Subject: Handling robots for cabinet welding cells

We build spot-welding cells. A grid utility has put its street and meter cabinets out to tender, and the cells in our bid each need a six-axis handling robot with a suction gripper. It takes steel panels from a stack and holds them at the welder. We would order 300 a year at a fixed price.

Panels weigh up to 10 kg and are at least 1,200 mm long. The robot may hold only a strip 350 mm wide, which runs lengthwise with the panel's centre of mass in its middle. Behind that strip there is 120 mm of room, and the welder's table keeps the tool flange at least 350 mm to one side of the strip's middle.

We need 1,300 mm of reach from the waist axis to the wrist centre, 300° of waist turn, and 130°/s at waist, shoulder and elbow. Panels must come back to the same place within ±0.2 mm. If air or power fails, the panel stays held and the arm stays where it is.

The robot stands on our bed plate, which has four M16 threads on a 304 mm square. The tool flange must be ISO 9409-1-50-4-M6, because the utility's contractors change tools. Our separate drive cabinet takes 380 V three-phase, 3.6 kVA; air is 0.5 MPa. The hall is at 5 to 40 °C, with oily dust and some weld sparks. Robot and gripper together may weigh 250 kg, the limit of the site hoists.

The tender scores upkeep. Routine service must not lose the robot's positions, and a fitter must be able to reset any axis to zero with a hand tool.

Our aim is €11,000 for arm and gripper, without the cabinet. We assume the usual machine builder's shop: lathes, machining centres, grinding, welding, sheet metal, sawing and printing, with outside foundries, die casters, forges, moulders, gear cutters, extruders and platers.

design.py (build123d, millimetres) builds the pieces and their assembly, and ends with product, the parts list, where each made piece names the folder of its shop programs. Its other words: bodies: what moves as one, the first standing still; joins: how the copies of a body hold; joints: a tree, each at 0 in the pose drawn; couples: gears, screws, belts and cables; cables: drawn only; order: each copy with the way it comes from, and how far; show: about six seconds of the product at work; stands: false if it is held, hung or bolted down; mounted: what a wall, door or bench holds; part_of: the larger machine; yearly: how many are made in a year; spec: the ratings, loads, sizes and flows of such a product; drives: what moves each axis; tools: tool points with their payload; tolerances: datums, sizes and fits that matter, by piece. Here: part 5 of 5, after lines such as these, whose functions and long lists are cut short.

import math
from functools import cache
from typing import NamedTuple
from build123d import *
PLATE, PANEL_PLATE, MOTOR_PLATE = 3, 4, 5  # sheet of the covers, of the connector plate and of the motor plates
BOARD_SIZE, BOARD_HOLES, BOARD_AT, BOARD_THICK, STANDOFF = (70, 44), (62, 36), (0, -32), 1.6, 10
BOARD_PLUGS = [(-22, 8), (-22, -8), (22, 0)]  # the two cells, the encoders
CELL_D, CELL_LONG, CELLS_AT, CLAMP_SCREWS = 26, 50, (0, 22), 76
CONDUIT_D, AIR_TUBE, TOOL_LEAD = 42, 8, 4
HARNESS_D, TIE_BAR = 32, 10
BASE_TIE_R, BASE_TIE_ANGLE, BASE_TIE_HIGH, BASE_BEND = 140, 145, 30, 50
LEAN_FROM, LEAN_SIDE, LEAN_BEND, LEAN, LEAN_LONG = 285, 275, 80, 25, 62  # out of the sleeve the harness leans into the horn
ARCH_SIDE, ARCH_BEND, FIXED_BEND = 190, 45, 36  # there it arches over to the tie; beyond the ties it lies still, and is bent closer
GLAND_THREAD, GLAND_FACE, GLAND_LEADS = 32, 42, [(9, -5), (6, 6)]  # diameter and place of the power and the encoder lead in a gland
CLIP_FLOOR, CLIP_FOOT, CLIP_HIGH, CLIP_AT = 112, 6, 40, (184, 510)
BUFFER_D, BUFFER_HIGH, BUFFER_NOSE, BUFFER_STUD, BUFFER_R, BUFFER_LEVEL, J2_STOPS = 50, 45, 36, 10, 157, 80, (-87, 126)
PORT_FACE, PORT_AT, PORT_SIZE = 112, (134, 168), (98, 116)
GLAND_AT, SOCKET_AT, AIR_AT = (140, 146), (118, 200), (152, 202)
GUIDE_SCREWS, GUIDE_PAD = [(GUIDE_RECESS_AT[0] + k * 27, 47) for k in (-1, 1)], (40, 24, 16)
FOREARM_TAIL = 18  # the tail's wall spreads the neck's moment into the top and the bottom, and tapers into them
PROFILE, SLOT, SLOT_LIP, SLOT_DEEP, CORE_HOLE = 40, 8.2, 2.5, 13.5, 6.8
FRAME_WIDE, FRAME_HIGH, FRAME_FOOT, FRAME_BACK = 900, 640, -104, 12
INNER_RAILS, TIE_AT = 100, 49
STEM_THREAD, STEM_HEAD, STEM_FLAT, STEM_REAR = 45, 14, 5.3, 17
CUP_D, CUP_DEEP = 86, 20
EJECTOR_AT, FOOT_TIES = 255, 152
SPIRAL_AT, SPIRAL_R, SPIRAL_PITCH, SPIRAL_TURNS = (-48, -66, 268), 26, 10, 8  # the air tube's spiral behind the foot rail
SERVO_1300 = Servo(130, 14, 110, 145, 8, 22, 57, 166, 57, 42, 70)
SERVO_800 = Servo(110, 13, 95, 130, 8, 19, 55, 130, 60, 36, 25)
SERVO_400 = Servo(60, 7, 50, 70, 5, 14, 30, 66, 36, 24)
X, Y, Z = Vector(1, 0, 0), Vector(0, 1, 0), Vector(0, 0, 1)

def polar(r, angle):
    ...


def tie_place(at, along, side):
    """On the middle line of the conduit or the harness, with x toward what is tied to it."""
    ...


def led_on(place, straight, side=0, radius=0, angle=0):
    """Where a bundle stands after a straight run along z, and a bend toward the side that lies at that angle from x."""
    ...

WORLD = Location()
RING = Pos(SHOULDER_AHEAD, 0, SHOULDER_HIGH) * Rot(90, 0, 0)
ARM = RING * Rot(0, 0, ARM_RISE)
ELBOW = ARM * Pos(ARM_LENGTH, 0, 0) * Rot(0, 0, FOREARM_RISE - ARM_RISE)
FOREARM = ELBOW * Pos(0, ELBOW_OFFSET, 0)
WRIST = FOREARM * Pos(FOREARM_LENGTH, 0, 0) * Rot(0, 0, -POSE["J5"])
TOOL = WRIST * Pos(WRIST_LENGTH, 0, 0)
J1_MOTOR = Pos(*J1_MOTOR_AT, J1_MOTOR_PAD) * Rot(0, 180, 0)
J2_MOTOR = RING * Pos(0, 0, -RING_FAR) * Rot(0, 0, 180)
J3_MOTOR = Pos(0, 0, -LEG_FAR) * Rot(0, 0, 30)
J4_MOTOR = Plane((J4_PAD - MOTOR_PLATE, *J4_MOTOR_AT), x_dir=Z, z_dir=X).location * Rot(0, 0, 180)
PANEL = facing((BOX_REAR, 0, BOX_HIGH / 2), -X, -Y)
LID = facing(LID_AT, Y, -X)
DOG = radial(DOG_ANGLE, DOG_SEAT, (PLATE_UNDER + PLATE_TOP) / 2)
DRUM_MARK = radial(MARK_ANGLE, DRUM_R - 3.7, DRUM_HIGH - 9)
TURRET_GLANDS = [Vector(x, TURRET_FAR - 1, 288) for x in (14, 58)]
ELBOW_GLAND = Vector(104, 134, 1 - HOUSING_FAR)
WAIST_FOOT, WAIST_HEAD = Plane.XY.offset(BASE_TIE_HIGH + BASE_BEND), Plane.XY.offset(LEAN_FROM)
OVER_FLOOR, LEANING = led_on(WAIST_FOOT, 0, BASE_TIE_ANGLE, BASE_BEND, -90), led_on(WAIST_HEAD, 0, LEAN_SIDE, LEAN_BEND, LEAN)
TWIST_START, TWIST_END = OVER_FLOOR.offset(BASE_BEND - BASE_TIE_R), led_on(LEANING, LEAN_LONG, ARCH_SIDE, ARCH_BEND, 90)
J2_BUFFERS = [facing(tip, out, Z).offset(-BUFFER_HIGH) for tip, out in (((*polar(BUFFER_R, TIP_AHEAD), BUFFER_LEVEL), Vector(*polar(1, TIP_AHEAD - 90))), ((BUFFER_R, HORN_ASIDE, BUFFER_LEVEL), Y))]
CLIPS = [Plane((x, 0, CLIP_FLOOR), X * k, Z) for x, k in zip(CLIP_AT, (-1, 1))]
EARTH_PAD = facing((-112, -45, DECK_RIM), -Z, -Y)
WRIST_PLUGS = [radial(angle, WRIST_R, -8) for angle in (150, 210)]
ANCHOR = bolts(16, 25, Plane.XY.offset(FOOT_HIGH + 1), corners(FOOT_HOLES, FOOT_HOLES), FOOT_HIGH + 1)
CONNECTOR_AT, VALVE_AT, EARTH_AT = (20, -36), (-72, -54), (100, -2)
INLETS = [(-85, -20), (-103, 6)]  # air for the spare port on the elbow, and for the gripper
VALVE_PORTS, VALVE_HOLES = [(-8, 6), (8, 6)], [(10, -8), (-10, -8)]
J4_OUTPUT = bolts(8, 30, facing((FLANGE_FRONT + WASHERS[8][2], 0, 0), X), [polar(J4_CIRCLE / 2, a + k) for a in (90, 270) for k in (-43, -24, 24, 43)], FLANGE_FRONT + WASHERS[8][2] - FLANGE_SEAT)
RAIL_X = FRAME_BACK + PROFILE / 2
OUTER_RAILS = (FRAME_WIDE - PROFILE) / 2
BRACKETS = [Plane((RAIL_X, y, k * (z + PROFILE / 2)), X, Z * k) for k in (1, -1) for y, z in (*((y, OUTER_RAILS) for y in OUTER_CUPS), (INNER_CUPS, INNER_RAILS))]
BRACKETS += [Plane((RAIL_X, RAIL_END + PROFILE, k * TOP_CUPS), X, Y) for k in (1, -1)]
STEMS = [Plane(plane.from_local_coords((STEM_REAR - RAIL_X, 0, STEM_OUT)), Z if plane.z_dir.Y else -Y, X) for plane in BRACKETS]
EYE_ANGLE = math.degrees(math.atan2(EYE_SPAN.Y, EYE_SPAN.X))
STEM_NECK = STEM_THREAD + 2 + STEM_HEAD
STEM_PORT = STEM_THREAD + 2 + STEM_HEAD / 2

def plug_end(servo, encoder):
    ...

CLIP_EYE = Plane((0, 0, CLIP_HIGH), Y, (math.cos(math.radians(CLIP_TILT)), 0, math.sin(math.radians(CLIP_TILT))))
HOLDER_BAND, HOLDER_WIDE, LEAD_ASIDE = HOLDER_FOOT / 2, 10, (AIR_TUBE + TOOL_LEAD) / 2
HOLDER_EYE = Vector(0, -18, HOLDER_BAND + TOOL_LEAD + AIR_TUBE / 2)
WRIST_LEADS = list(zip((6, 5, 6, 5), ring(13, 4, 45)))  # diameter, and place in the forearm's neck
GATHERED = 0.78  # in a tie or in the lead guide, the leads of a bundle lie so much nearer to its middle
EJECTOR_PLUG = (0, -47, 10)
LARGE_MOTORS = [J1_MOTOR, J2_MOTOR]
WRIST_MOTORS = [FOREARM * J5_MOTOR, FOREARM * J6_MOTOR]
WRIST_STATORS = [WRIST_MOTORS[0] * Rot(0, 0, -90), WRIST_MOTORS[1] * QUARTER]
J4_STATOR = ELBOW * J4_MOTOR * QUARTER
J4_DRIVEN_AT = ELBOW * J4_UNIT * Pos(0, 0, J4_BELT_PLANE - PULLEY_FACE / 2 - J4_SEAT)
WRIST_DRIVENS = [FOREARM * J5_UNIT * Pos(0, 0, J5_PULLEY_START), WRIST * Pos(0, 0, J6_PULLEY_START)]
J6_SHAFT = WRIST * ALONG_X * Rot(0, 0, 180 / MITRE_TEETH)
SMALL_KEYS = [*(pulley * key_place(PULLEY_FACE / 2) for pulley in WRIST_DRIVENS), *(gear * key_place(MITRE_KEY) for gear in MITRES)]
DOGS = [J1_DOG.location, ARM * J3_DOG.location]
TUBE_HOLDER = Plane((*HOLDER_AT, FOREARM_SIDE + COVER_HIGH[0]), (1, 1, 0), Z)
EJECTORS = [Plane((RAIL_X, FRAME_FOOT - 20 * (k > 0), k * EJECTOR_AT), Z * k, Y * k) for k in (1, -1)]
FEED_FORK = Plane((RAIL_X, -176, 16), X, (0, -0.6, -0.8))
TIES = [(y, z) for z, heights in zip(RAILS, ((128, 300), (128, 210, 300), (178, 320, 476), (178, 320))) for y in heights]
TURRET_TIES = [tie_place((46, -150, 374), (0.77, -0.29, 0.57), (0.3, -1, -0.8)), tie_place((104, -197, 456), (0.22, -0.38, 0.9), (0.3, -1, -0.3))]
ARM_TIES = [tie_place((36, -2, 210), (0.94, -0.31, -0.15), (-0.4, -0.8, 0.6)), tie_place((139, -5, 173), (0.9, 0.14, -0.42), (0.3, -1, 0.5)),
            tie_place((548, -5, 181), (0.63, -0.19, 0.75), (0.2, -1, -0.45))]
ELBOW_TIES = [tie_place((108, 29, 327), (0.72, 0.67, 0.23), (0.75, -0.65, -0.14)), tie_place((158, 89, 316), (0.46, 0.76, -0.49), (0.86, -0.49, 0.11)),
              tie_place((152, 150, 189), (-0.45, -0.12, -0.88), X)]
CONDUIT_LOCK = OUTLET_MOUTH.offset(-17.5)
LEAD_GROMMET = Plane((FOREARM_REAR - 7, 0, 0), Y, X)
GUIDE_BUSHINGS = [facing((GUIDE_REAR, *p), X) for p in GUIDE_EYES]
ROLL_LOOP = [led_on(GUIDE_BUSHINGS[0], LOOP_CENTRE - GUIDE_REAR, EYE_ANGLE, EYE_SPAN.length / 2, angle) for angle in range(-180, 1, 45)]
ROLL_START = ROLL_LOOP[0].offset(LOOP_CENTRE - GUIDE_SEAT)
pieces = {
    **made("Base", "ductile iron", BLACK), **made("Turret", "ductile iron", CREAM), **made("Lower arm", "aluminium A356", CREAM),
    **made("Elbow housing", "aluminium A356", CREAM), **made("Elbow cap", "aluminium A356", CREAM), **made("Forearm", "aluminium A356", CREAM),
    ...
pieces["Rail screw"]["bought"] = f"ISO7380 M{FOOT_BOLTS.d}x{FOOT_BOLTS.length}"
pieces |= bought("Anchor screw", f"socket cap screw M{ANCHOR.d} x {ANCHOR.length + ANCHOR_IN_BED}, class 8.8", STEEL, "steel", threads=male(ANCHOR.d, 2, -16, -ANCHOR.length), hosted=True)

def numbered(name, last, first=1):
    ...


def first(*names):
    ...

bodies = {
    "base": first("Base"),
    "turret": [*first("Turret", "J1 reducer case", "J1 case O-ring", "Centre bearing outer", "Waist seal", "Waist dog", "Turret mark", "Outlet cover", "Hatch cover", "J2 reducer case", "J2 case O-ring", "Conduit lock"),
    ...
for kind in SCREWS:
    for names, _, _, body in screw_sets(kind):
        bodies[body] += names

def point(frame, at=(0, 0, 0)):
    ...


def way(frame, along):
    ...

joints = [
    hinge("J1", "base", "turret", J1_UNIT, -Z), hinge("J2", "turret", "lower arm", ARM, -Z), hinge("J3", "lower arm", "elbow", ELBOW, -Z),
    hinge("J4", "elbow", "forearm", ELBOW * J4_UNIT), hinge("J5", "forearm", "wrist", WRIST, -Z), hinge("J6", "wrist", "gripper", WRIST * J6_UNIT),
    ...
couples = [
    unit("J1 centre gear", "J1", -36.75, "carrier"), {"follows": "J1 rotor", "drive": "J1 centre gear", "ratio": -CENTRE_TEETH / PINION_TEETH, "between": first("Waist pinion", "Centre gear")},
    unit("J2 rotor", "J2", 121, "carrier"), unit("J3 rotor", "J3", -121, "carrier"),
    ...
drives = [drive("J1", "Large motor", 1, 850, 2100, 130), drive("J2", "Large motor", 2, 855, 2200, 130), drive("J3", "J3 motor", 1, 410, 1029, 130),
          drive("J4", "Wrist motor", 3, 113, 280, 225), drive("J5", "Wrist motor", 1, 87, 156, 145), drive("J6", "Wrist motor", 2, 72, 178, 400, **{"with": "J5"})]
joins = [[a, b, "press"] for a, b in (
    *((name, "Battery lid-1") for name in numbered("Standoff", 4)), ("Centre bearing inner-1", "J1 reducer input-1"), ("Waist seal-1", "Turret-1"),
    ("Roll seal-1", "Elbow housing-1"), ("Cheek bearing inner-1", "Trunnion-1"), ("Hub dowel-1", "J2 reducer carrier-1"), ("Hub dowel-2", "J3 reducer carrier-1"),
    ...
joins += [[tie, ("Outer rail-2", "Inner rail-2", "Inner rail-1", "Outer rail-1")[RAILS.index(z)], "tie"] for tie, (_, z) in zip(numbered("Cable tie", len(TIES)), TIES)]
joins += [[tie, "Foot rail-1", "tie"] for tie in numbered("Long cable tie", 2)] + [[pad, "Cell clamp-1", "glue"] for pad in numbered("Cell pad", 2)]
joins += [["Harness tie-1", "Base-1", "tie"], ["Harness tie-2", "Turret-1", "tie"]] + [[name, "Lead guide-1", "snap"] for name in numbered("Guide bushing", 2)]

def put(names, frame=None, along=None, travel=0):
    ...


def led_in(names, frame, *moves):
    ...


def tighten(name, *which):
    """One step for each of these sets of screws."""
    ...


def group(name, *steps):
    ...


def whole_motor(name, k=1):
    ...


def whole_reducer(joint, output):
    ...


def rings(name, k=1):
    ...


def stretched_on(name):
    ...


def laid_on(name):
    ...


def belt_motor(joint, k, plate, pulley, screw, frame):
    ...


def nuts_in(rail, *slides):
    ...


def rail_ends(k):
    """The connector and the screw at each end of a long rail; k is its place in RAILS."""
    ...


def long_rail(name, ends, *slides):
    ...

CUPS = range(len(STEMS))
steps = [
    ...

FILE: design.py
    put("Waist sleeve-1", WORLD, Z, 65), put("Sleeve O-ring-1", WORLD, Z, 150), put("Sleeve guard-2", WORLD, Z, 14), put("@turret", WORLD, Z, 155), tighten("J1 carrier screw"),
    put("Drum mark-1", DRUM_MARK.location, Z, 30), tighten("Drum mark screw"),

    put("Waist dog-1", DOG.location, Z, 20), tighten("Waist dog screw"), put(numbered("Dog dowel", 2), DOG.location, Z, 26),  # the dowels' holes are reamed through dog and turret once the screws are tight
    put("Turret mark-1", WORLD, Z, 5), tighten("Turret mark screw"),
    group("J1 motor", whole_motor("Large motor"), stretched_on("Large motor O-ring-1"), put("Waist pinion-1", J1_MOTOR, Z, 55), put("Pinion washer-1", J1_MOTOR, Z, 10), tighten("Shaft end screw", 0)),
    put("@J1 motor", WORLD, Z, 120), tighten("Motor screw", 0),
    group("J2 reducer", put(first("J2 reducer case", "J2 reducer carrier")), stretched_on("J2 case O-ring-1"), put("Hub dowel-1", ARM, Z, 15)),
    put("@J2 reducer", RING, Z, 130), tighten("J2 case screw"),
    group("J2 motor", whole_motor("Large motor", 2), stretched_on("Large motor O-ring-2"), put("J2 reducer input-1", J2_MOTOR, Z, 55), tighten("Shaft end screw", 1)),
    put("@J2 motor", RING, -Z, 110), tighten("Motor screw", 1), put(numbered("Grease plug", 2), WORLD, Y, 14), put(numbered("Cable gland", 2), WORLD, Y, 14),
    group("lower arm", put("Lower arm-1"), put("Stop dog-2", DOGS[1], Z, 45), [put(f"Shoulder buffer-{k + 1}", ARM, p.z_dir, BUFFER_STUD + 4) for k, p in enumerate(J2_BUFFERS)],
          [led_in([f"Conduit clip-{k + 1}"], ARM, (Z, 4), (clip.x_dir, 40), (Z, 90)) for k, clip in enumerate(CLIPS)], tighten("Clip screw"), put(numbered("Grease plug", 4, 3), ARM, Z, 14)),
    put("@lower arm", ARM, Z, 60), put(numbered("Hub plate", 3), ARM, Z, 95), tighten("J2 hub screw"),
    group("J3 reducer", put(first("J3 reducer case", "J3 reducer carrier")), stretched_on("J3 case O-ring-1"), put("Hub dowel-2", ARM, Z, 15)),
    group("J3 motor", whole_motor("J3 motor"), stretched_on("J3 motor O-ring-1"), put("J3 reducer input-1", ELBOW, Z, 55), tighten("J3 shaft end screw")),
    group("J4 reducer", whole_reducer("J4", "output"), put("J4 reducer pulley-1", ELBOW, -X, 20), put("Short set screw-1", J4_DRIVEN_AT, X, 12)),
    belt_motor("J4", 3, 1, "J4 motor pulley-1", "Set screw-1", ELBOW * J4_MOTOR),
    group("elbow", put("Elbow housing-1"), put([*numbered("Stop pin", 2), "Blanking plug-1"], ELBOW, Z, 80), put("@J3 reducer", ELBOW, Z, 90), tighten("J3 case screw"), put(numbered("Pin sleeve", 2), ELBOW, Z, 30),
          put("@J3 motor", ELBOW, -Z, 125), tighten("Motor screw", 2), put(["Grease plug-5", "Cable gland-3"], ELBOW, -Z, 14),
          put("@J4 reducer", ELBOW, X, 95), tighten("J4 case screw"), put("Roll seal-1", ELBOW, X, 20),
          led_in(["@J4 motor"], ELBOW, (-X, 22), (Z, 16), (-X, 90)), laid_on("J4 belt-1"), tighten("Motor plate screw", 0)),
    put("@elbow", ELBOW, -Z, 60), put(numbered("J3 hub washer", 6), ARM, Z, 95), tighten("J3 hub screw"),
    group("J5 reducer", whole_reducer("J5", "output"), put("Key-1", SMALL_KEYS[0], Z, 6), put("Wrist pulley-1", FOREARM, -Z, 20), put("Set screw-4", WRIST_DRIVENS[0], X, 18)),
    group("trunnion", put("Trunnion-1"), put(rings("Cheek bearing"), WRIST, -Z, 45), put(rings("Shaft bearing", 1), WRIST, -Z, 10), put(rings("Shaft bearing", 2), WRIST, Z, 10), put("Cross shaft-1", WRIST, Z, 70),
          put("Mitre shim-1", WRIST, -Z, 25), put(["Key-2", "Key-3"], WRIST, X, 6), put("Mitre gear-1", WRIST, -Z, 25), put("Set screw-6", WRIST, X, 12), put("Wrist pulley-2", WRIST, Z, 20), put("Set screw-5", WRIST, X, 18)),
    group("J6 reducer", whole_reducer("J6", "output"), put("Mitre shim-2", WRIST, -X, 25), put("Key-4", SMALL_KEYS[3], Z, 6), put("Mitre gear-2", WRIST, -X, 25), put("Set screw-7", J6_SHAFT, X, 12)),
    belt_motor("J5", 1, 2, "Wrist motor pulley-1", "Set screw-2", WRIST_MOTORS[0]),
    belt_motor("J6", 2, 3, "Wrist motor pulley-2", "Set screw-3", WRIST_MOTORS[1]),
    group("wrist body", put("Wrist body-1"), [put(f"Grease plug-{k + 6}", WRIST, p.z_dir, 12) for k, p in enumerate(WRIST_PLUGS)]),
    group("forearm", put("Forearm-1"), put("Hub dowel-3", FOREARM, -X, 15), put("Roll sleeve-1", FOREARM, -X, 15), led_in(["Lead grommet-1"], FOREARM, (X, FOREARM_TAIL + 18), (Z, 100)), put("@wrist body", FOREARM, X, 130),
          put("@J5 reducer", FOREARM, -Z, 35), tighten("J5 case screw"), put("Wrist washer-1", WRIST, Z, 120), tighten("J5 output screw"), put("@trunnion", WRIST, Z, 70), tighten("Wrist screw"),
          put("@J6 reducer", WRIST, X, 65), tighten("J6 case screw")),
    put("@forearm", FOREARM, X, 110),  # its screws are tightened from the empty bays, through the tail
    [led_in([f"J4 output {part}-{k + 1}"], FOREARM, (X, 32), (Vector(0, p.Y, p.Z), 70)) for k, p in enumerate(J4_OUTPUT.seats) for part in ("washer", "screw")],
    put(numbered("Access plug", 8), FOREARM, -X, 10), put("@J5 motor", FOREARM, -Z, 135), put("@J6 motor", FOREARM, Z, 150), laid_on("J5 belt-1"), laid_on("J6 belt-1"), tighten("Motor plate screw", 1, 2),
    put("Forearm cover-1", FOREARM, Z, 40), put("Far forearm cover-1", FOREARM, -Z, 45), tighten("Forearm cover screw"), put("Tube holder-1", FOREARM, Z, 10), tighten("Holder screw"),
    put("Lead guide-1", ELBOW, -X, 90), tighten("Guide screw, thread lock"), put(numbered("Guide bushing", 2), ELBOW, -X, 10), put("Guide grommet-1", ELBOW, X, 12),
    group("port plate", put("Port plate-1"), put("Conduit gland-1", ELBOW, Z, 16), put("Conduit nut-1", ELBOW, -Z, 14), put(["User socket-1", "Air bulkhead-3"], ELBOW, Z, 18)),
    put("@port plate", ELBOW, Z, 20), put("Elbow cap-1", ELBOW, -X, 90), tighten("Cap screw"),
    put("Conduit lock-1", WORLD, -Y, 60), {"put": numbered("Conduit tie", 8) + numbered("Harness tie", 2), "in_place": "tied"}, put("Outlet cover-1", WORLD, -Y, 15), tighten("Cover plate screw"), put("Hatch cover-1", WORLD, -X, 15), tighten("Hatch screw"),
    group("connector plate", put("Connector plate-1"), put("Heavy connector-1", WORLD, -X, 50), tighten("Connector screw"), put(numbered("Air bulkhead", 2), WORLD, -X, 18),
          put("Air valve-1", WORLD, X, 10), tighten("Valve screw"), put("Earth lug-1", WORLD, X, 10), tighten("Earth screw", 0)),
    put("@connector plate", WORLD, -X, 50), tighten("Connector plate screw"),
    group("cell clamp", put("Cell clamp-1"), put(numbered("Cell pad", 2), WORLD, Y, 26)),
    group("battery lid", put("Battery lid-1"), put(numbered("Standoff", 4), WORLD, Y, 12), put("Battery board-1", WORLD, -Y, 10), tighten("Board screw"),
          put("Cell-1", WORLD, -Y, 10), put("Cell-2", WORLD, -Y, 10), put("@cell clamp", WORLD, -Y, 32), tighten("Cell clamp screw")),
    put("@battery lid", WORLD, Y, 35), tighten("Battery lid screw"),
    put("Tool flange-1", TOOL, X, 15), tighten("Flange screw"), put("Flange dowel-1", TOOL, X, 24),
    group("foot rail", nuts_in("Foot rail-1", ("Slot nut-3", Z, 420), ("Slot nut-4", -Z, 420), ("Small slot nut-2", Z, 230), ("Small slot nut-1", Z, 230), ("Small slot nut-3", -Z, 230), ("Small slot nut-4", -Z, 230))),
    group("head rail", nuts_in("Head rail-1", ("Slot nut-13", Z, 200), ("Slot nut-14", -Z, 200))),
    long_rail("Outer rail-1", rail_ends(3), ("Slot nut-8", Y, 160), ("Slot nut-7", Y, 30)), long_rail("Outer rail-2", rail_ends(0), ("Slot nut-11", Y, 160), ("Slot nut-10", Y, 30)),
    long_rail("Inner rail-1", [], ("Slot nut-9", Y, 125), ("Slot nut-5", -Y, 45)), long_rail("Inner rail-2", [], ("Slot nut-12", Y, 125), ("Slot nut-6", -Y, 45)),
    *(group(f"cup {k + 1}", put(f"Cup stem-{k + 1}"), put(f"Barb-{k + 1}", TOOL * STEMS[k].location, X, 8), put(f"Stem nut-{k + 9}", TOOL, -X, 42), put(f"Suction cup-{k + 1}", TOOL, X, 12)) for k in CUPS),
    group("gripper", nuts_in("Tie rail-1", ("Slot nut-1", Z, 45), ("Slot nut-2", -Z, 45)), put("Rail connector-1", TOOL, Z, 10), put("Rail connector-2", TOOL, -Z, 10),
          tighten("Rail screw", 0, 1), put("@Inner rail-1", TOOL, Y, 110), put("@Inner rail-2", TOOL, Y, 110), rail_ends(1), rail_ends(2),
          put("@foot rail", TOOL, Z, 580), put("@Outer rail-1", TOOL, Z, 45), put("@Outer rail-2", TOOL, -Z, 45), put("@head rail", TOOL, Z, 920),  # the end screws are tightened once the frame is square
          put("Adapter-1", TOOL, -X, 10), tighten("Frame screw"), [put(f"Cup bracket-{k + 1}", TOOL, BRACKETS[k].z_dir, 10) for k in CUPS], tighten("Bracket screw"),
          [put(f"@cup {k + 1}", TOOL, X, 40) for k in CUPS], put(numbered("Stem nut", 8), TOOL, -X, 36),
          put(numbered("Ejector", 2), TOOL, -Y, 15), tighten("Ejector screw"), put("Silencer-1", TOOL, Z, 10), put("Silencer-2", TOOL, -Z, 10),
          put([*numbered("Rail fork", 4), "Feed fork-1"], TOOL, -X, 30), {"put": numbered("Cable tie", len(TIES)) + numbered("Long cable tie", 2), "in_place": "tied"}),
    put("@gripper", TOOL, X, 30), put(numbered("Adapter screw", 4), TOOL, X, 70),
    [led_in(numbered(name, last, last - 1), WORLD, (Z, up), (side, 110)) for name, up in (("Anchor washer", 6), ("Anchor screw", ANCHOR.length + 3)) for last, side in ((2, Y), (4, -Y))],
]
order = [s for step in steps for s in (step if isinstance(step, list) else [step])]

# ---------------------------------------------------------------- cables and tubes
def run(body, frame, *points):
    """Points of a cable on one body, each as x, y, z and the way that it runs there."""
    return [[body, point(frame, p[:3]), way(frame, p[3:])] for p in points]


def cable(d, finish, *runs):
    return {"d": d, "finish": finish, "through": [p for r in runs for p in r]}


def in_bundle(place, k, spread=1):
    """The motors' twelve leads lie in a ring, the thick ones on the outside of the bends; the socket's lead and two air tubes lie within it."""
    return (*place.from_local_coords(polar(14 * spread, 45 - 30 * k) if k < 12 else polar(5 * spread, 120 * k)), *place.z_dir)


def tied(place, k):
    return in_bundle(place, k, GATHERED)


def through_waist(k):
    """Loose from the base's tie, up the middle of the waist sleeve and the throat, and tied again at the top of its arch."""
    low = [led_on(OVER_FLOOR, 0, BASE_TIE_ANGLE, BASE_BEND, angle) for angle in (0, 45, 90)]
    arch = [*(led_on(LEANING, LEAN_LONG, ARCH_SIDE, ARCH_BEND, angle) for angle in (0, 45)), *(led_on(TWIST_END, 0, ARCH_SIDE, FIXED_BEND, angle) for angle in (0, 50, 100))]
    return run("base", WORLD, *(in_bundle(p, k) for p in low)) + run("turret", WORLD, in_bundle(WAIST_HEAD, k), in_bundle(LEANING, k), *(tied(p, k) for p in arch))


def from_base(k):
    """From the connector's insert through the tie and the waist; a bow in the tunnel lets the plate come out 60."""
    start = PANEL.from_local_coords((CONNECTOR_AT[0] + 7.7 * (k - 6), CONNECTOR_AT[1], -11))
    to_tie = [tied(led_on(TWIST_START, -TIE_BAR, BASE_TIE_ANGLE + 15, FIXED_BEND, angle), k) for angle in (-76, -38, 0)]
    bow, aside = [(*start, *X), (-194 + 0.15 * start.Y, 37 + 0.9 * start.Y, 97, 1, 2.3, 0.5), *to_tie], AIR_TUBE * (k - 13)
    tube_bow = [(-184, 68 + aside, 100 + aside / 2, 1, 0.8, 0.4), (-155 + aside / 2, 101 + aside, 78, 0.2, 0.3, -1), tied(TWIST_START, k)]
    return run("base", WORLD, *(bow if k < 13 else tube_bow)) + through_waist(k)


def into_plug(body, place, servo, encoder):
    return run(body, place, (*plug_end(servo, encoder), *-Y))


def middle(tie, aside=0):
    return (*tie.from_local_coords((aside, 0)), *tie.z_dir)


def beside(tie):
    return middle(tie, (CONDUIT_D + AIR_TUBE) / 2)


def in_clip(k):
    eye = Plane(CLIPS[k].location * CLIP_EYE.location)
    return (*eye.origin, *eye.z_dir * CLIPS[k].x_dir.X)


# The conduit is a high-flex polyurethane one, good for R85 in motion. From the upper clip to the gland 530 mm of it stand free, its ties with it,
# and bow out from the arm; over the whole travel of J3 they bend to no less than R90, which is eleven diameters of the thickest lead.
# From the turret's outlet to the lower clip 430 mm stand free, so that the loop is still slack where J2 takes the clip farthest off.
# The leads lie side by side in the conduit, and are drawn on its middle line
BENDS = [tie_place((573, -30, 254), (-0.05, -0.39, 0.91), (-0.2, -0.9, -0.4)), tie_place((174, 132, 269), (0.01, 0.49, -0.87), (1, -0.3, -0.15))]
LOW_IN_ARM = [(x, 0, CLIP_FLOOR + 26, *X) for x in (CLIP_AT[0] + 64, CLIP_AT[1] - 64)]
CONDUIT = [*run("turret", WORLD, middle(CONDUIT_LOCK.offset(-2)), *map(middle, TURRET_TIES)),
           *run("lower arm", ARM, *map(middle, ARM_TIES[:2]), in_clip(0), *LOW_IN_ARM, in_clip(1), middle(ARM_TIES[2]), middle(BENDS[0])),
           *run("elbow", ELBOW, *map(middle, ELBOW_TIES[:2]), middle(BENDS[1]), middle(ELBOW_TIES[2]), (*GLAND_AT, PORT_FACE + PLATE + 24, *-Z))]
INTO_ELBOW = run("elbow", ELBOW, (*GLAND_AT, PORT_FACE - 14, *-Z))


def to_outlet(k):
    return run("turret", WORLD, (-38, -108, 306, 0.35, -1, -0.1))


def to_large_motor(motor, encoder, *between):
    """Down from the horn, and side by side on the gear room's roof round the front of the waist."""
    k, (d, aside) = 2 * motor + encoder, GLAND_LEADS[encoder]
    gland = TURRET_GLANDS[motor] + X * aside
    on_roof = [(*polar(65 + 7.5 * k, angle), gland.Z, *polar(1, angle + 90), 0) for angle in (-115, -70, -25, 20)]
    return cable(d, "black rubber", from_base(k), run("turret", WORLD, *on_roof, (*gland - Y * 16, *Y), (*gland + Y * 30, *Y), *between),
                 into_plug("turret", LARGE_MOTORS[motor], SERVO_1300, encoder))


def to_arm(k, d, *runs):
    return cable(d, "black rubber", from_base(k), to_outlet(k), CONDUIT, INTO_ELBOW, *runs)


def to_j3(k, d, encoder):
    gland = ELBOW_GLAND + X * GLAND_LEADS[encoder][1]
    return to_arm(k, d, run("elbow", ELBOW, (gland.X, gland.Y, 20, *-Z), (*gland - Z * 30, *-Z)), into_plug("elbow", ELBOW * J3_MOTOR, SERVO_800, encoder))


def through_roll(k):
    """From the grommet in the guide's foot, loose through its two eyes and the roll sleeve, to the grommet in the forearm's neck."""
    def lead(place, spread=GATHERED):
        return (*place.from_local_coords(Vector(*WRIST_LEADS[k][1]) * spread), *place.z_dir)

    toward_sleeve = led_on(GUIDE_BUSHINGS[0], 0, EYE_ANGLE - 15, 0, 8)
    return [*run("elbow", ELBOW, *map(lead, (ROLL_START.offset(-GUIDE_PAD[2]), *ROLL_LOOP, toward_sleeve))), *run("forearm", FOREARM, lead(LEAD_GROMMET.offset(11), 1))]


def to_wrist(motor, encoder):
    k = 2 * motor + encoder
    plug = Plane(FOREARM).to_local_coords(Vector(point(WRIST_STATORS[motor], plug_end(SERVO_400, encoder))))
    side = -16 + 32 * encoder
    past = [] if motor else run("forearm", FOREARM, (375, -34.5, side, *X), (550, -34.5, side, *X), (585, -14, (side + plug.Z) / 2, 0, 1, plug.Z / 60))
    return to_arm(8 + k, WRIST_LEADS[k][0], through_roll(k), past, into_plug("forearm", WRIST_STATORS[motor], SERVO_400, encoder))


BLUE, EARTH = "#1740d8 plastic", "#b8c424 rubber"


def on_gripper(d, *points):
    return cable(d, BLUE if d > 6 else "#1f7fe0 plastic", run("gripper", TOOL, *points))


def barb(k):
    return (*STEMS[k].from_local_coords((STEM_FLAT + 6, 0, STEM_PORT)), *-STEMS[k].x_dir)


def vacuum_tubes(k, cups):
    """One side of the frame: up the backs of two rails, and by a fork to two cups each.

    The outer rail's tube comes from the ejector on its own side, the inner one's from the other, so that either ejector alone holds the sheet on both sides."""
    back, top = FRAME_BACK - 3.3, 200 if k > 0 else 150
    for rail, port, (upper, lower) in ((OUTER_RAILS, 12, cups[:2]), (INNER_RAILS, -12, cups[:1:-1])):
        z, start, behind = k * rail, math.copysign(EJECTOR_AT + port, k * port), 2 * k * (port < 0)  # where the inner two cross, one passes behind the other
        yield on_gripper(6, (RAIL_X - 22, FRAME_FOOT - 10, start, *-X), (-16 - 3 * behind, -92, start + (z - start) / 4, -0.2, 1, (z - start) / 150), (-10 - behind, -10, z + k * 22 * (port < 0), 0, 1, 0), (-8, 68, z + k * 10 * (port < 0), 0.1, 1, 0), (back, 120, z, *Y), (back - 1.9, top + 6, z, *Y))
        yield on_gripper(6, (back - 1.9, top + 28, z + k * 4.5, *Y), (back + 2, top + 75, z + k * 30, 0.4, 1, k * 0.5), (52, STEMS[lower].origin.Y - 48, k * abs(STEMS[lower].origin.Z), 1, 0.7, 0), barb(lower))
        high = STEMS[upper].origin
        turn = (12, high.Y - 92, high.Z + k * 14, 0.5, 1, 0) if port > 0 else (40, high.Y + 10, high.Z + 62, 1, 0, -0.2)
        yield on_gripper(6, (back - 1.9, top + 28, z - k * 4.5, *Y), (back, 330 if port > 0 else 490, z, *Y), *([] if port > 0 else [(2, high.Y - 12, high.Z + 100 * (k < 0) + 10, 0.3, 0.5, k)]), turn, barb(upper))


def fork_mouth(x, z, sense):
    return (*FEED_FORK.from_local_coords((x, 0, z)), *FEED_FORK.z_dir * sense)


def inside(x, y, z, *along):
    return (*PANEL.from_local_coords((x, y, -z)), *along)


def in_lid(x, y, z, *along):
    return (*LID.from_local_coords((x, y, -z)), *along)


def board_plug(k, *along):
    return in_lid(BOARD_AT[0] + BOARD_PLUGS[k][0], BOARD_AT[1] - BOARD_PLUGS[k][1], STANDOFF - PANEL_PLATE + BOARD_THICK, *along)


def valve_port(k, sense):
    return inside(VALVE_AT[0] + VALVE_PORTS[k][0], VALVE_AT[1] + VALVE_PORTS[k][1], 26, *X * sense)


def spiral(r):
    """The air tube's spiral, whose 1.3 m give the wrist its slack; the lead lies on its inner side."""
    return [(*Vector(SPIRAL_AT) + (*polar(r, angle), -SPIRAL_PITCH * (angle + 90) / 360), *polar(2 * math.pi * r, angle + 90), -SPIRAL_PITCH) for angle in range(-90, 360 * SPIRAL_TURNS, 90)]


def foot_tie(k, d=AIR_TUBE):
    return (FRAME_BACK - d / 2, FRAME_FOOT + PROFILE + LEAD_ASIDE * (d != AIR_TUBE), k * FOOT_TIES, *-Z)


def ejector_plug(k):
    return (*EJECTORS[k].from_local_coords(EJECTOR_PLUG), *X)


def to_gripper(aside):
    """The air tube, or the gripper's lead that is bonded along its side, from the tie at the elbow's gland to the end of the spiral.

    Its free loop to the holder is 600 long; the way round the forearm is 510 at one end of J4's travel, and 450 at the other."""
    def shifted(toward, *points):
        return [(*tie_place(p[:3], p[3:], toward).from_local_coords((aside, 0)), *p[3:]) for p in points]

    return [*run("elbow", ELBOW, *shifted(Y, beside(ELBOW_TIES[2]), (174, 145, 148, 0.43, -0.1, -0.89), (207, 140, 127, 1, -0.05, -0.04), (256, 136, 150, 0.68, -0.09, 0.73))),
            *run("forearm", FOREARM, *shifted(Y, (303, -34, 229, 0.33, -0.22, 0.92), (355, -66, 285, 0.83, -0.48, 0.28), (423, -114, 263, 0.49, -0.46, -0.74), (441, -127, 174, 0, 0.24, -0.97)),
                 *shifted(-Z, (447, -96, 123, 0.3, 0.74, -0.61), (*TUBE_HOLDER.from_local_coords(HOLDER_EYE), *TUBE_HOLDER.x_dir), (540, -36, 116, 1, -0.2, 0.2))),
            *run("gripper", TOOL, *shifted(Y, (-112, -104, 150, 0.4, 0, 1)), *spiral(SPIRAL_R - aside))]


# Supply, from the cabinet (380 V three-phase, 3.6 kVA) through the heavy connector:
#   drive rails, 220 V three-phase from six servo drives: J1 and J2 10.7 A (28 A peak), J3 3.5 A (10.5), J4 to J6 2.8 A (8.4); each reaches its motor by its power lead
#   24 V, 4 A: six brakes (one relay output each, two cores of the power lead), the air valve (one output, its own lead) and the user socket (its own lead),
#     from which the gripper's lead goes on: 24 V, 0 V, one output for both release valves, and an input from each ejector's vacuum switch
#   5 V, 1 A, from each drive: its encoder, by the shielded encoder lead
#   3.6 V, 0.3 mA, from two cells through the battery board (a fuse and a diode each) and the connector's insert: the encoders' turn counters
#   earth: one lead to the base, one to the connector plate, and a core of each power lead to its motor and the casting that carries it
# All leads through J1 and J4 are torsion cable for robots (PUR sheath, fine strands, PTFE slip tape, spiral-wound screens), rated for 360 degrees a metre each way;
#   the air tubes are soft polyurethane. Between their holds they slide on silicone grease, untied; the holds are closed with J1 and J4 at 0.
# The fuses, the stop buttons and the safety relay are in the cabinet; they cut the drives and let the brakes close.
# Air, 0.5 MPa: the valve is normally open, so the ejectors run on in a stop or a power cut; if the air fails, their non-return valves keep the vacuum.
# The sheet is let go only when the controller shuts the air and also opens the release valves. The arm moves off only when both switches read under -50 kPa.
cables = [
    to_large_motor(0, False, (-20, 236, 380, -0.4, 0, 1)), to_large_motor(0, True, (-14, 246, 440, -0.3, 0, 1)),
    to_large_motor(1, False, (78, 202, 342, 0.6, -0.2, 1)), to_large_motor(1, True, (90, 246, 345, 0.4, 0.6, 1)),
    to_j3(4, 8, False), to_j3(5, 6, True),
    to_arm(6, 6, run("elbow", ELBOW, (122, 168, 28, -0.7, 0.25, -0.7)), into_plug("elbow", J4_STATOR, SERVO_400, False)),
    to_arm(7, 5, run("elbow", ELBOW, (128, 174, 26, -0.6, 0.3, -0.7), (96, 182, 8, *-X), (42, 178, 8, -1, -0.2, 0)), into_plug("elbow", J4_STATOR, SERVO_400, True)),
    *(to_wrist(motor, encoder) for motor in (0, 1) for encoder in (False, True)),
    to_arm(12, 4, run("elbow", ELBOW, (128, 176, 72, -0.4, 1, 0), (*SOCKET_AT, PORT_FACE + PLATE - 10, *Z))),
    cable(CONDUIT_D, "#17171a rubber", CONDUIT),
    *(cable(2, "red rubber", run("base", WORLD, in_lid(CELLS_AT[0] + k * CELL_D / 2, CELLS_AT[1] - CELL_LONG / 2, CELL_D / 2 - 3, *-Z), in_lid(-10, -20, 24 + 4 * k, 0.8, -0.3, -0.6), board_plug(k > 0, *Y))) for k in (1, -1)),
    cable(4, "black rubber", run("base", WORLD, board_plug(2, *-Y), (-196, 72, 112, 0, -0.4, 1), (-212, 10, 160, *-Y), (-212, -58, 112, *-Z),  # its loop lets the lid come out 150
                                 inside(CONNECTOR_AT[0] + 40, CONNECTOR_AT[1] + 11, 11, *-X))),
    cable(4, EARTH, run("base", WORLD, inside(EARTH_AT[0], EARTH_AT[1] - 15, 2, 1, 0, -0.5), inside(86, -24, 28, *Y), inside(CONNECTOR_AT[0] + 48, CONNECTOR_AT[1] + 11, 11, *-X))),
    cable(4, EARTH, run("base", WORLD, (*EARTH_PAD.from_local_coords((0, 15, 2)), -1, 0, -0.9), inside(48, -12, 96, -1, 0, -0.4), inside(CONNECTOR_AT[0] + 28, CONNECTOR_AT[1] + 11, 11, *-X))),
    cable(3, "black rubber", run("base", WORLD, inside(VALVE_AT[0] - 30, VALVE_AT[1], 20, *X), inside(-66, -36, 44, *-Y), inside(CONNECTOR_AT[0] - 48, CONNECTOR_AT[1] + 11, 11, *-X))),
    cable(AIR_TUBE, BLUE, run("base", WORLD, inside(*INLETS[0], 10, *X)), from_base(14), to_outlet(14), CONDUIT, INTO_ELBOW,
          run("elbow", ELBOW, (146, 174, 70, 0.2, 1, 0), (*AIR_AT, PORT_FACE + PLATE - 14, *Z))),
    cable(AIR_TUBE, BLUE, run("base", WORLD, inside(*INLETS[1], 10, *X), inside(*INLETS[1], 32, *X), inside(-91.5, -21, 61, 0, -0.4, -1), valve_port(0, -1))),
    cable(AIR_TUBE, BLUE, run("base", WORLD, valve_port(1, 1)), from_base(13), to_outlet(13),
          run("turret", WORLD, (8, -158, 326, 0.85, -0.35, 0.6), *map(beside, TURRET_TIES)),
          run("lower arm", ARM, *map(beside, ARM_TIES[:2]), (CLIP_AT[0], -30, 164, 1, -0.05, -0.3), (CLIP_AT[1] - 24, -30, 146, 1, 0, 0.1), beside(ARM_TIES[2]), beside(BENDS[0])),
          run("elbow", ELBOW, *map(beside, ELBOW_TIES[:2]), beside(BENDS[1])), to_gripper(0), run("gripper", TOOL, foot_tie(1), (0, -104, 84, 0.1, -0.8, -0.6), fork_mouth(0, 6, 1))),
    cable(TOOL_LEAD, "black rubber", run("elbow", ELBOW, (*SOCKET_AT, PORT_FACE + PLATE + 24, *Z), (158, 174, 222, 0.85, -0.55, 0.05)), to_gripper(LEAD_ASIDE),
          run("gripper", TOOL, foot_tie(1, TOOL_LEAD), foot_tie(-1, TOOL_LEAD), (-40, -96, -232, -0.2, -1, -0.8), ejector_plug(1))),
    cable(TOOL_LEAD, "black rubber", to_gripper(LEAD_ASIDE)[-2:-1], run("gripper", TOOL, ejector_plug(0))),
    *(on_gripper(AIR_TUBE, fork_mouth(k * 5.5, 30, 1), (RAIL_X + k * 4, -176 - 14 * k, k * 70 - 22, 0, 0.5, k), (RAIL_X, -128, k * 150, 0, 0.5, k), (RAIL_X, FRAME_FOOT - 10, k * (EJECTOR_AT - 34), 0, 0, k)) for k in (1, -1)),
    *vacuum_tubes(1, (0, 1, 2, 6)), *vacuum_tubes(-1, (3, 4, 5, 7)),
]

product = {
    "name": "Six-axis handling robot with an eight-cup suction gripper",
    "yearly": 300,
    "pieces": pieces, "bodies": bodies, "joins": joins, "joints": joints, "couples": couples, "drives": drives, "cables": cables, "order": order,
    "tools": [{"on": "Head rail-1", "at": point(TOOL, sum((stem.offset(STEM_NECK + CUP_DEEP).origin for stem in STEMS), Vector()) / len(STEMS)), "payload_kg": 10}],
    "tolerances": {"together": [["Turret", "Waist dog"]]},
    "stands": False, "mounted": ["Base-1"], "part_of": "spot-welding cell",
    "show": [{"move": {"J1": 50, "J2": 72, "J3": -7, "J5": 15}, "seconds": 1.8}, {"move": {"J2": 88, "J3": -4, "J5": -4}, "seconds": 0.7},
             {"move": {"J2": 60, "J3": -12, "J5": 32}, "seconds": 0.8}, {"move": {"J1": -125, "J2": 55, "J3": -30, "J4": 90, "J5": -10, "J6": -90}, "seconds": 2.2},
             {"move": {"J1": 0, "J2": 0, "J3": 0, "J4": 0, "J5": 0, "J6": 0}, "seconds": 1.8}],
    "spec": {"grams": 191000, "volts": 380, "watts": 3600,  # the arm's 180 kg and 11 kg estimated for the gripper; the supply is the cabinet's, in volt-amperes
             "flows": [{"of": "air", "bar": 1, "in": point(TOOL * STEMS[0].location, (0, 0, STEM_NECK + 6)), "out": point(TOOL * STEMS[0].location, (STEM_FLAT + 10, 0, STEM_PORT)), "bore": 2}]},
}
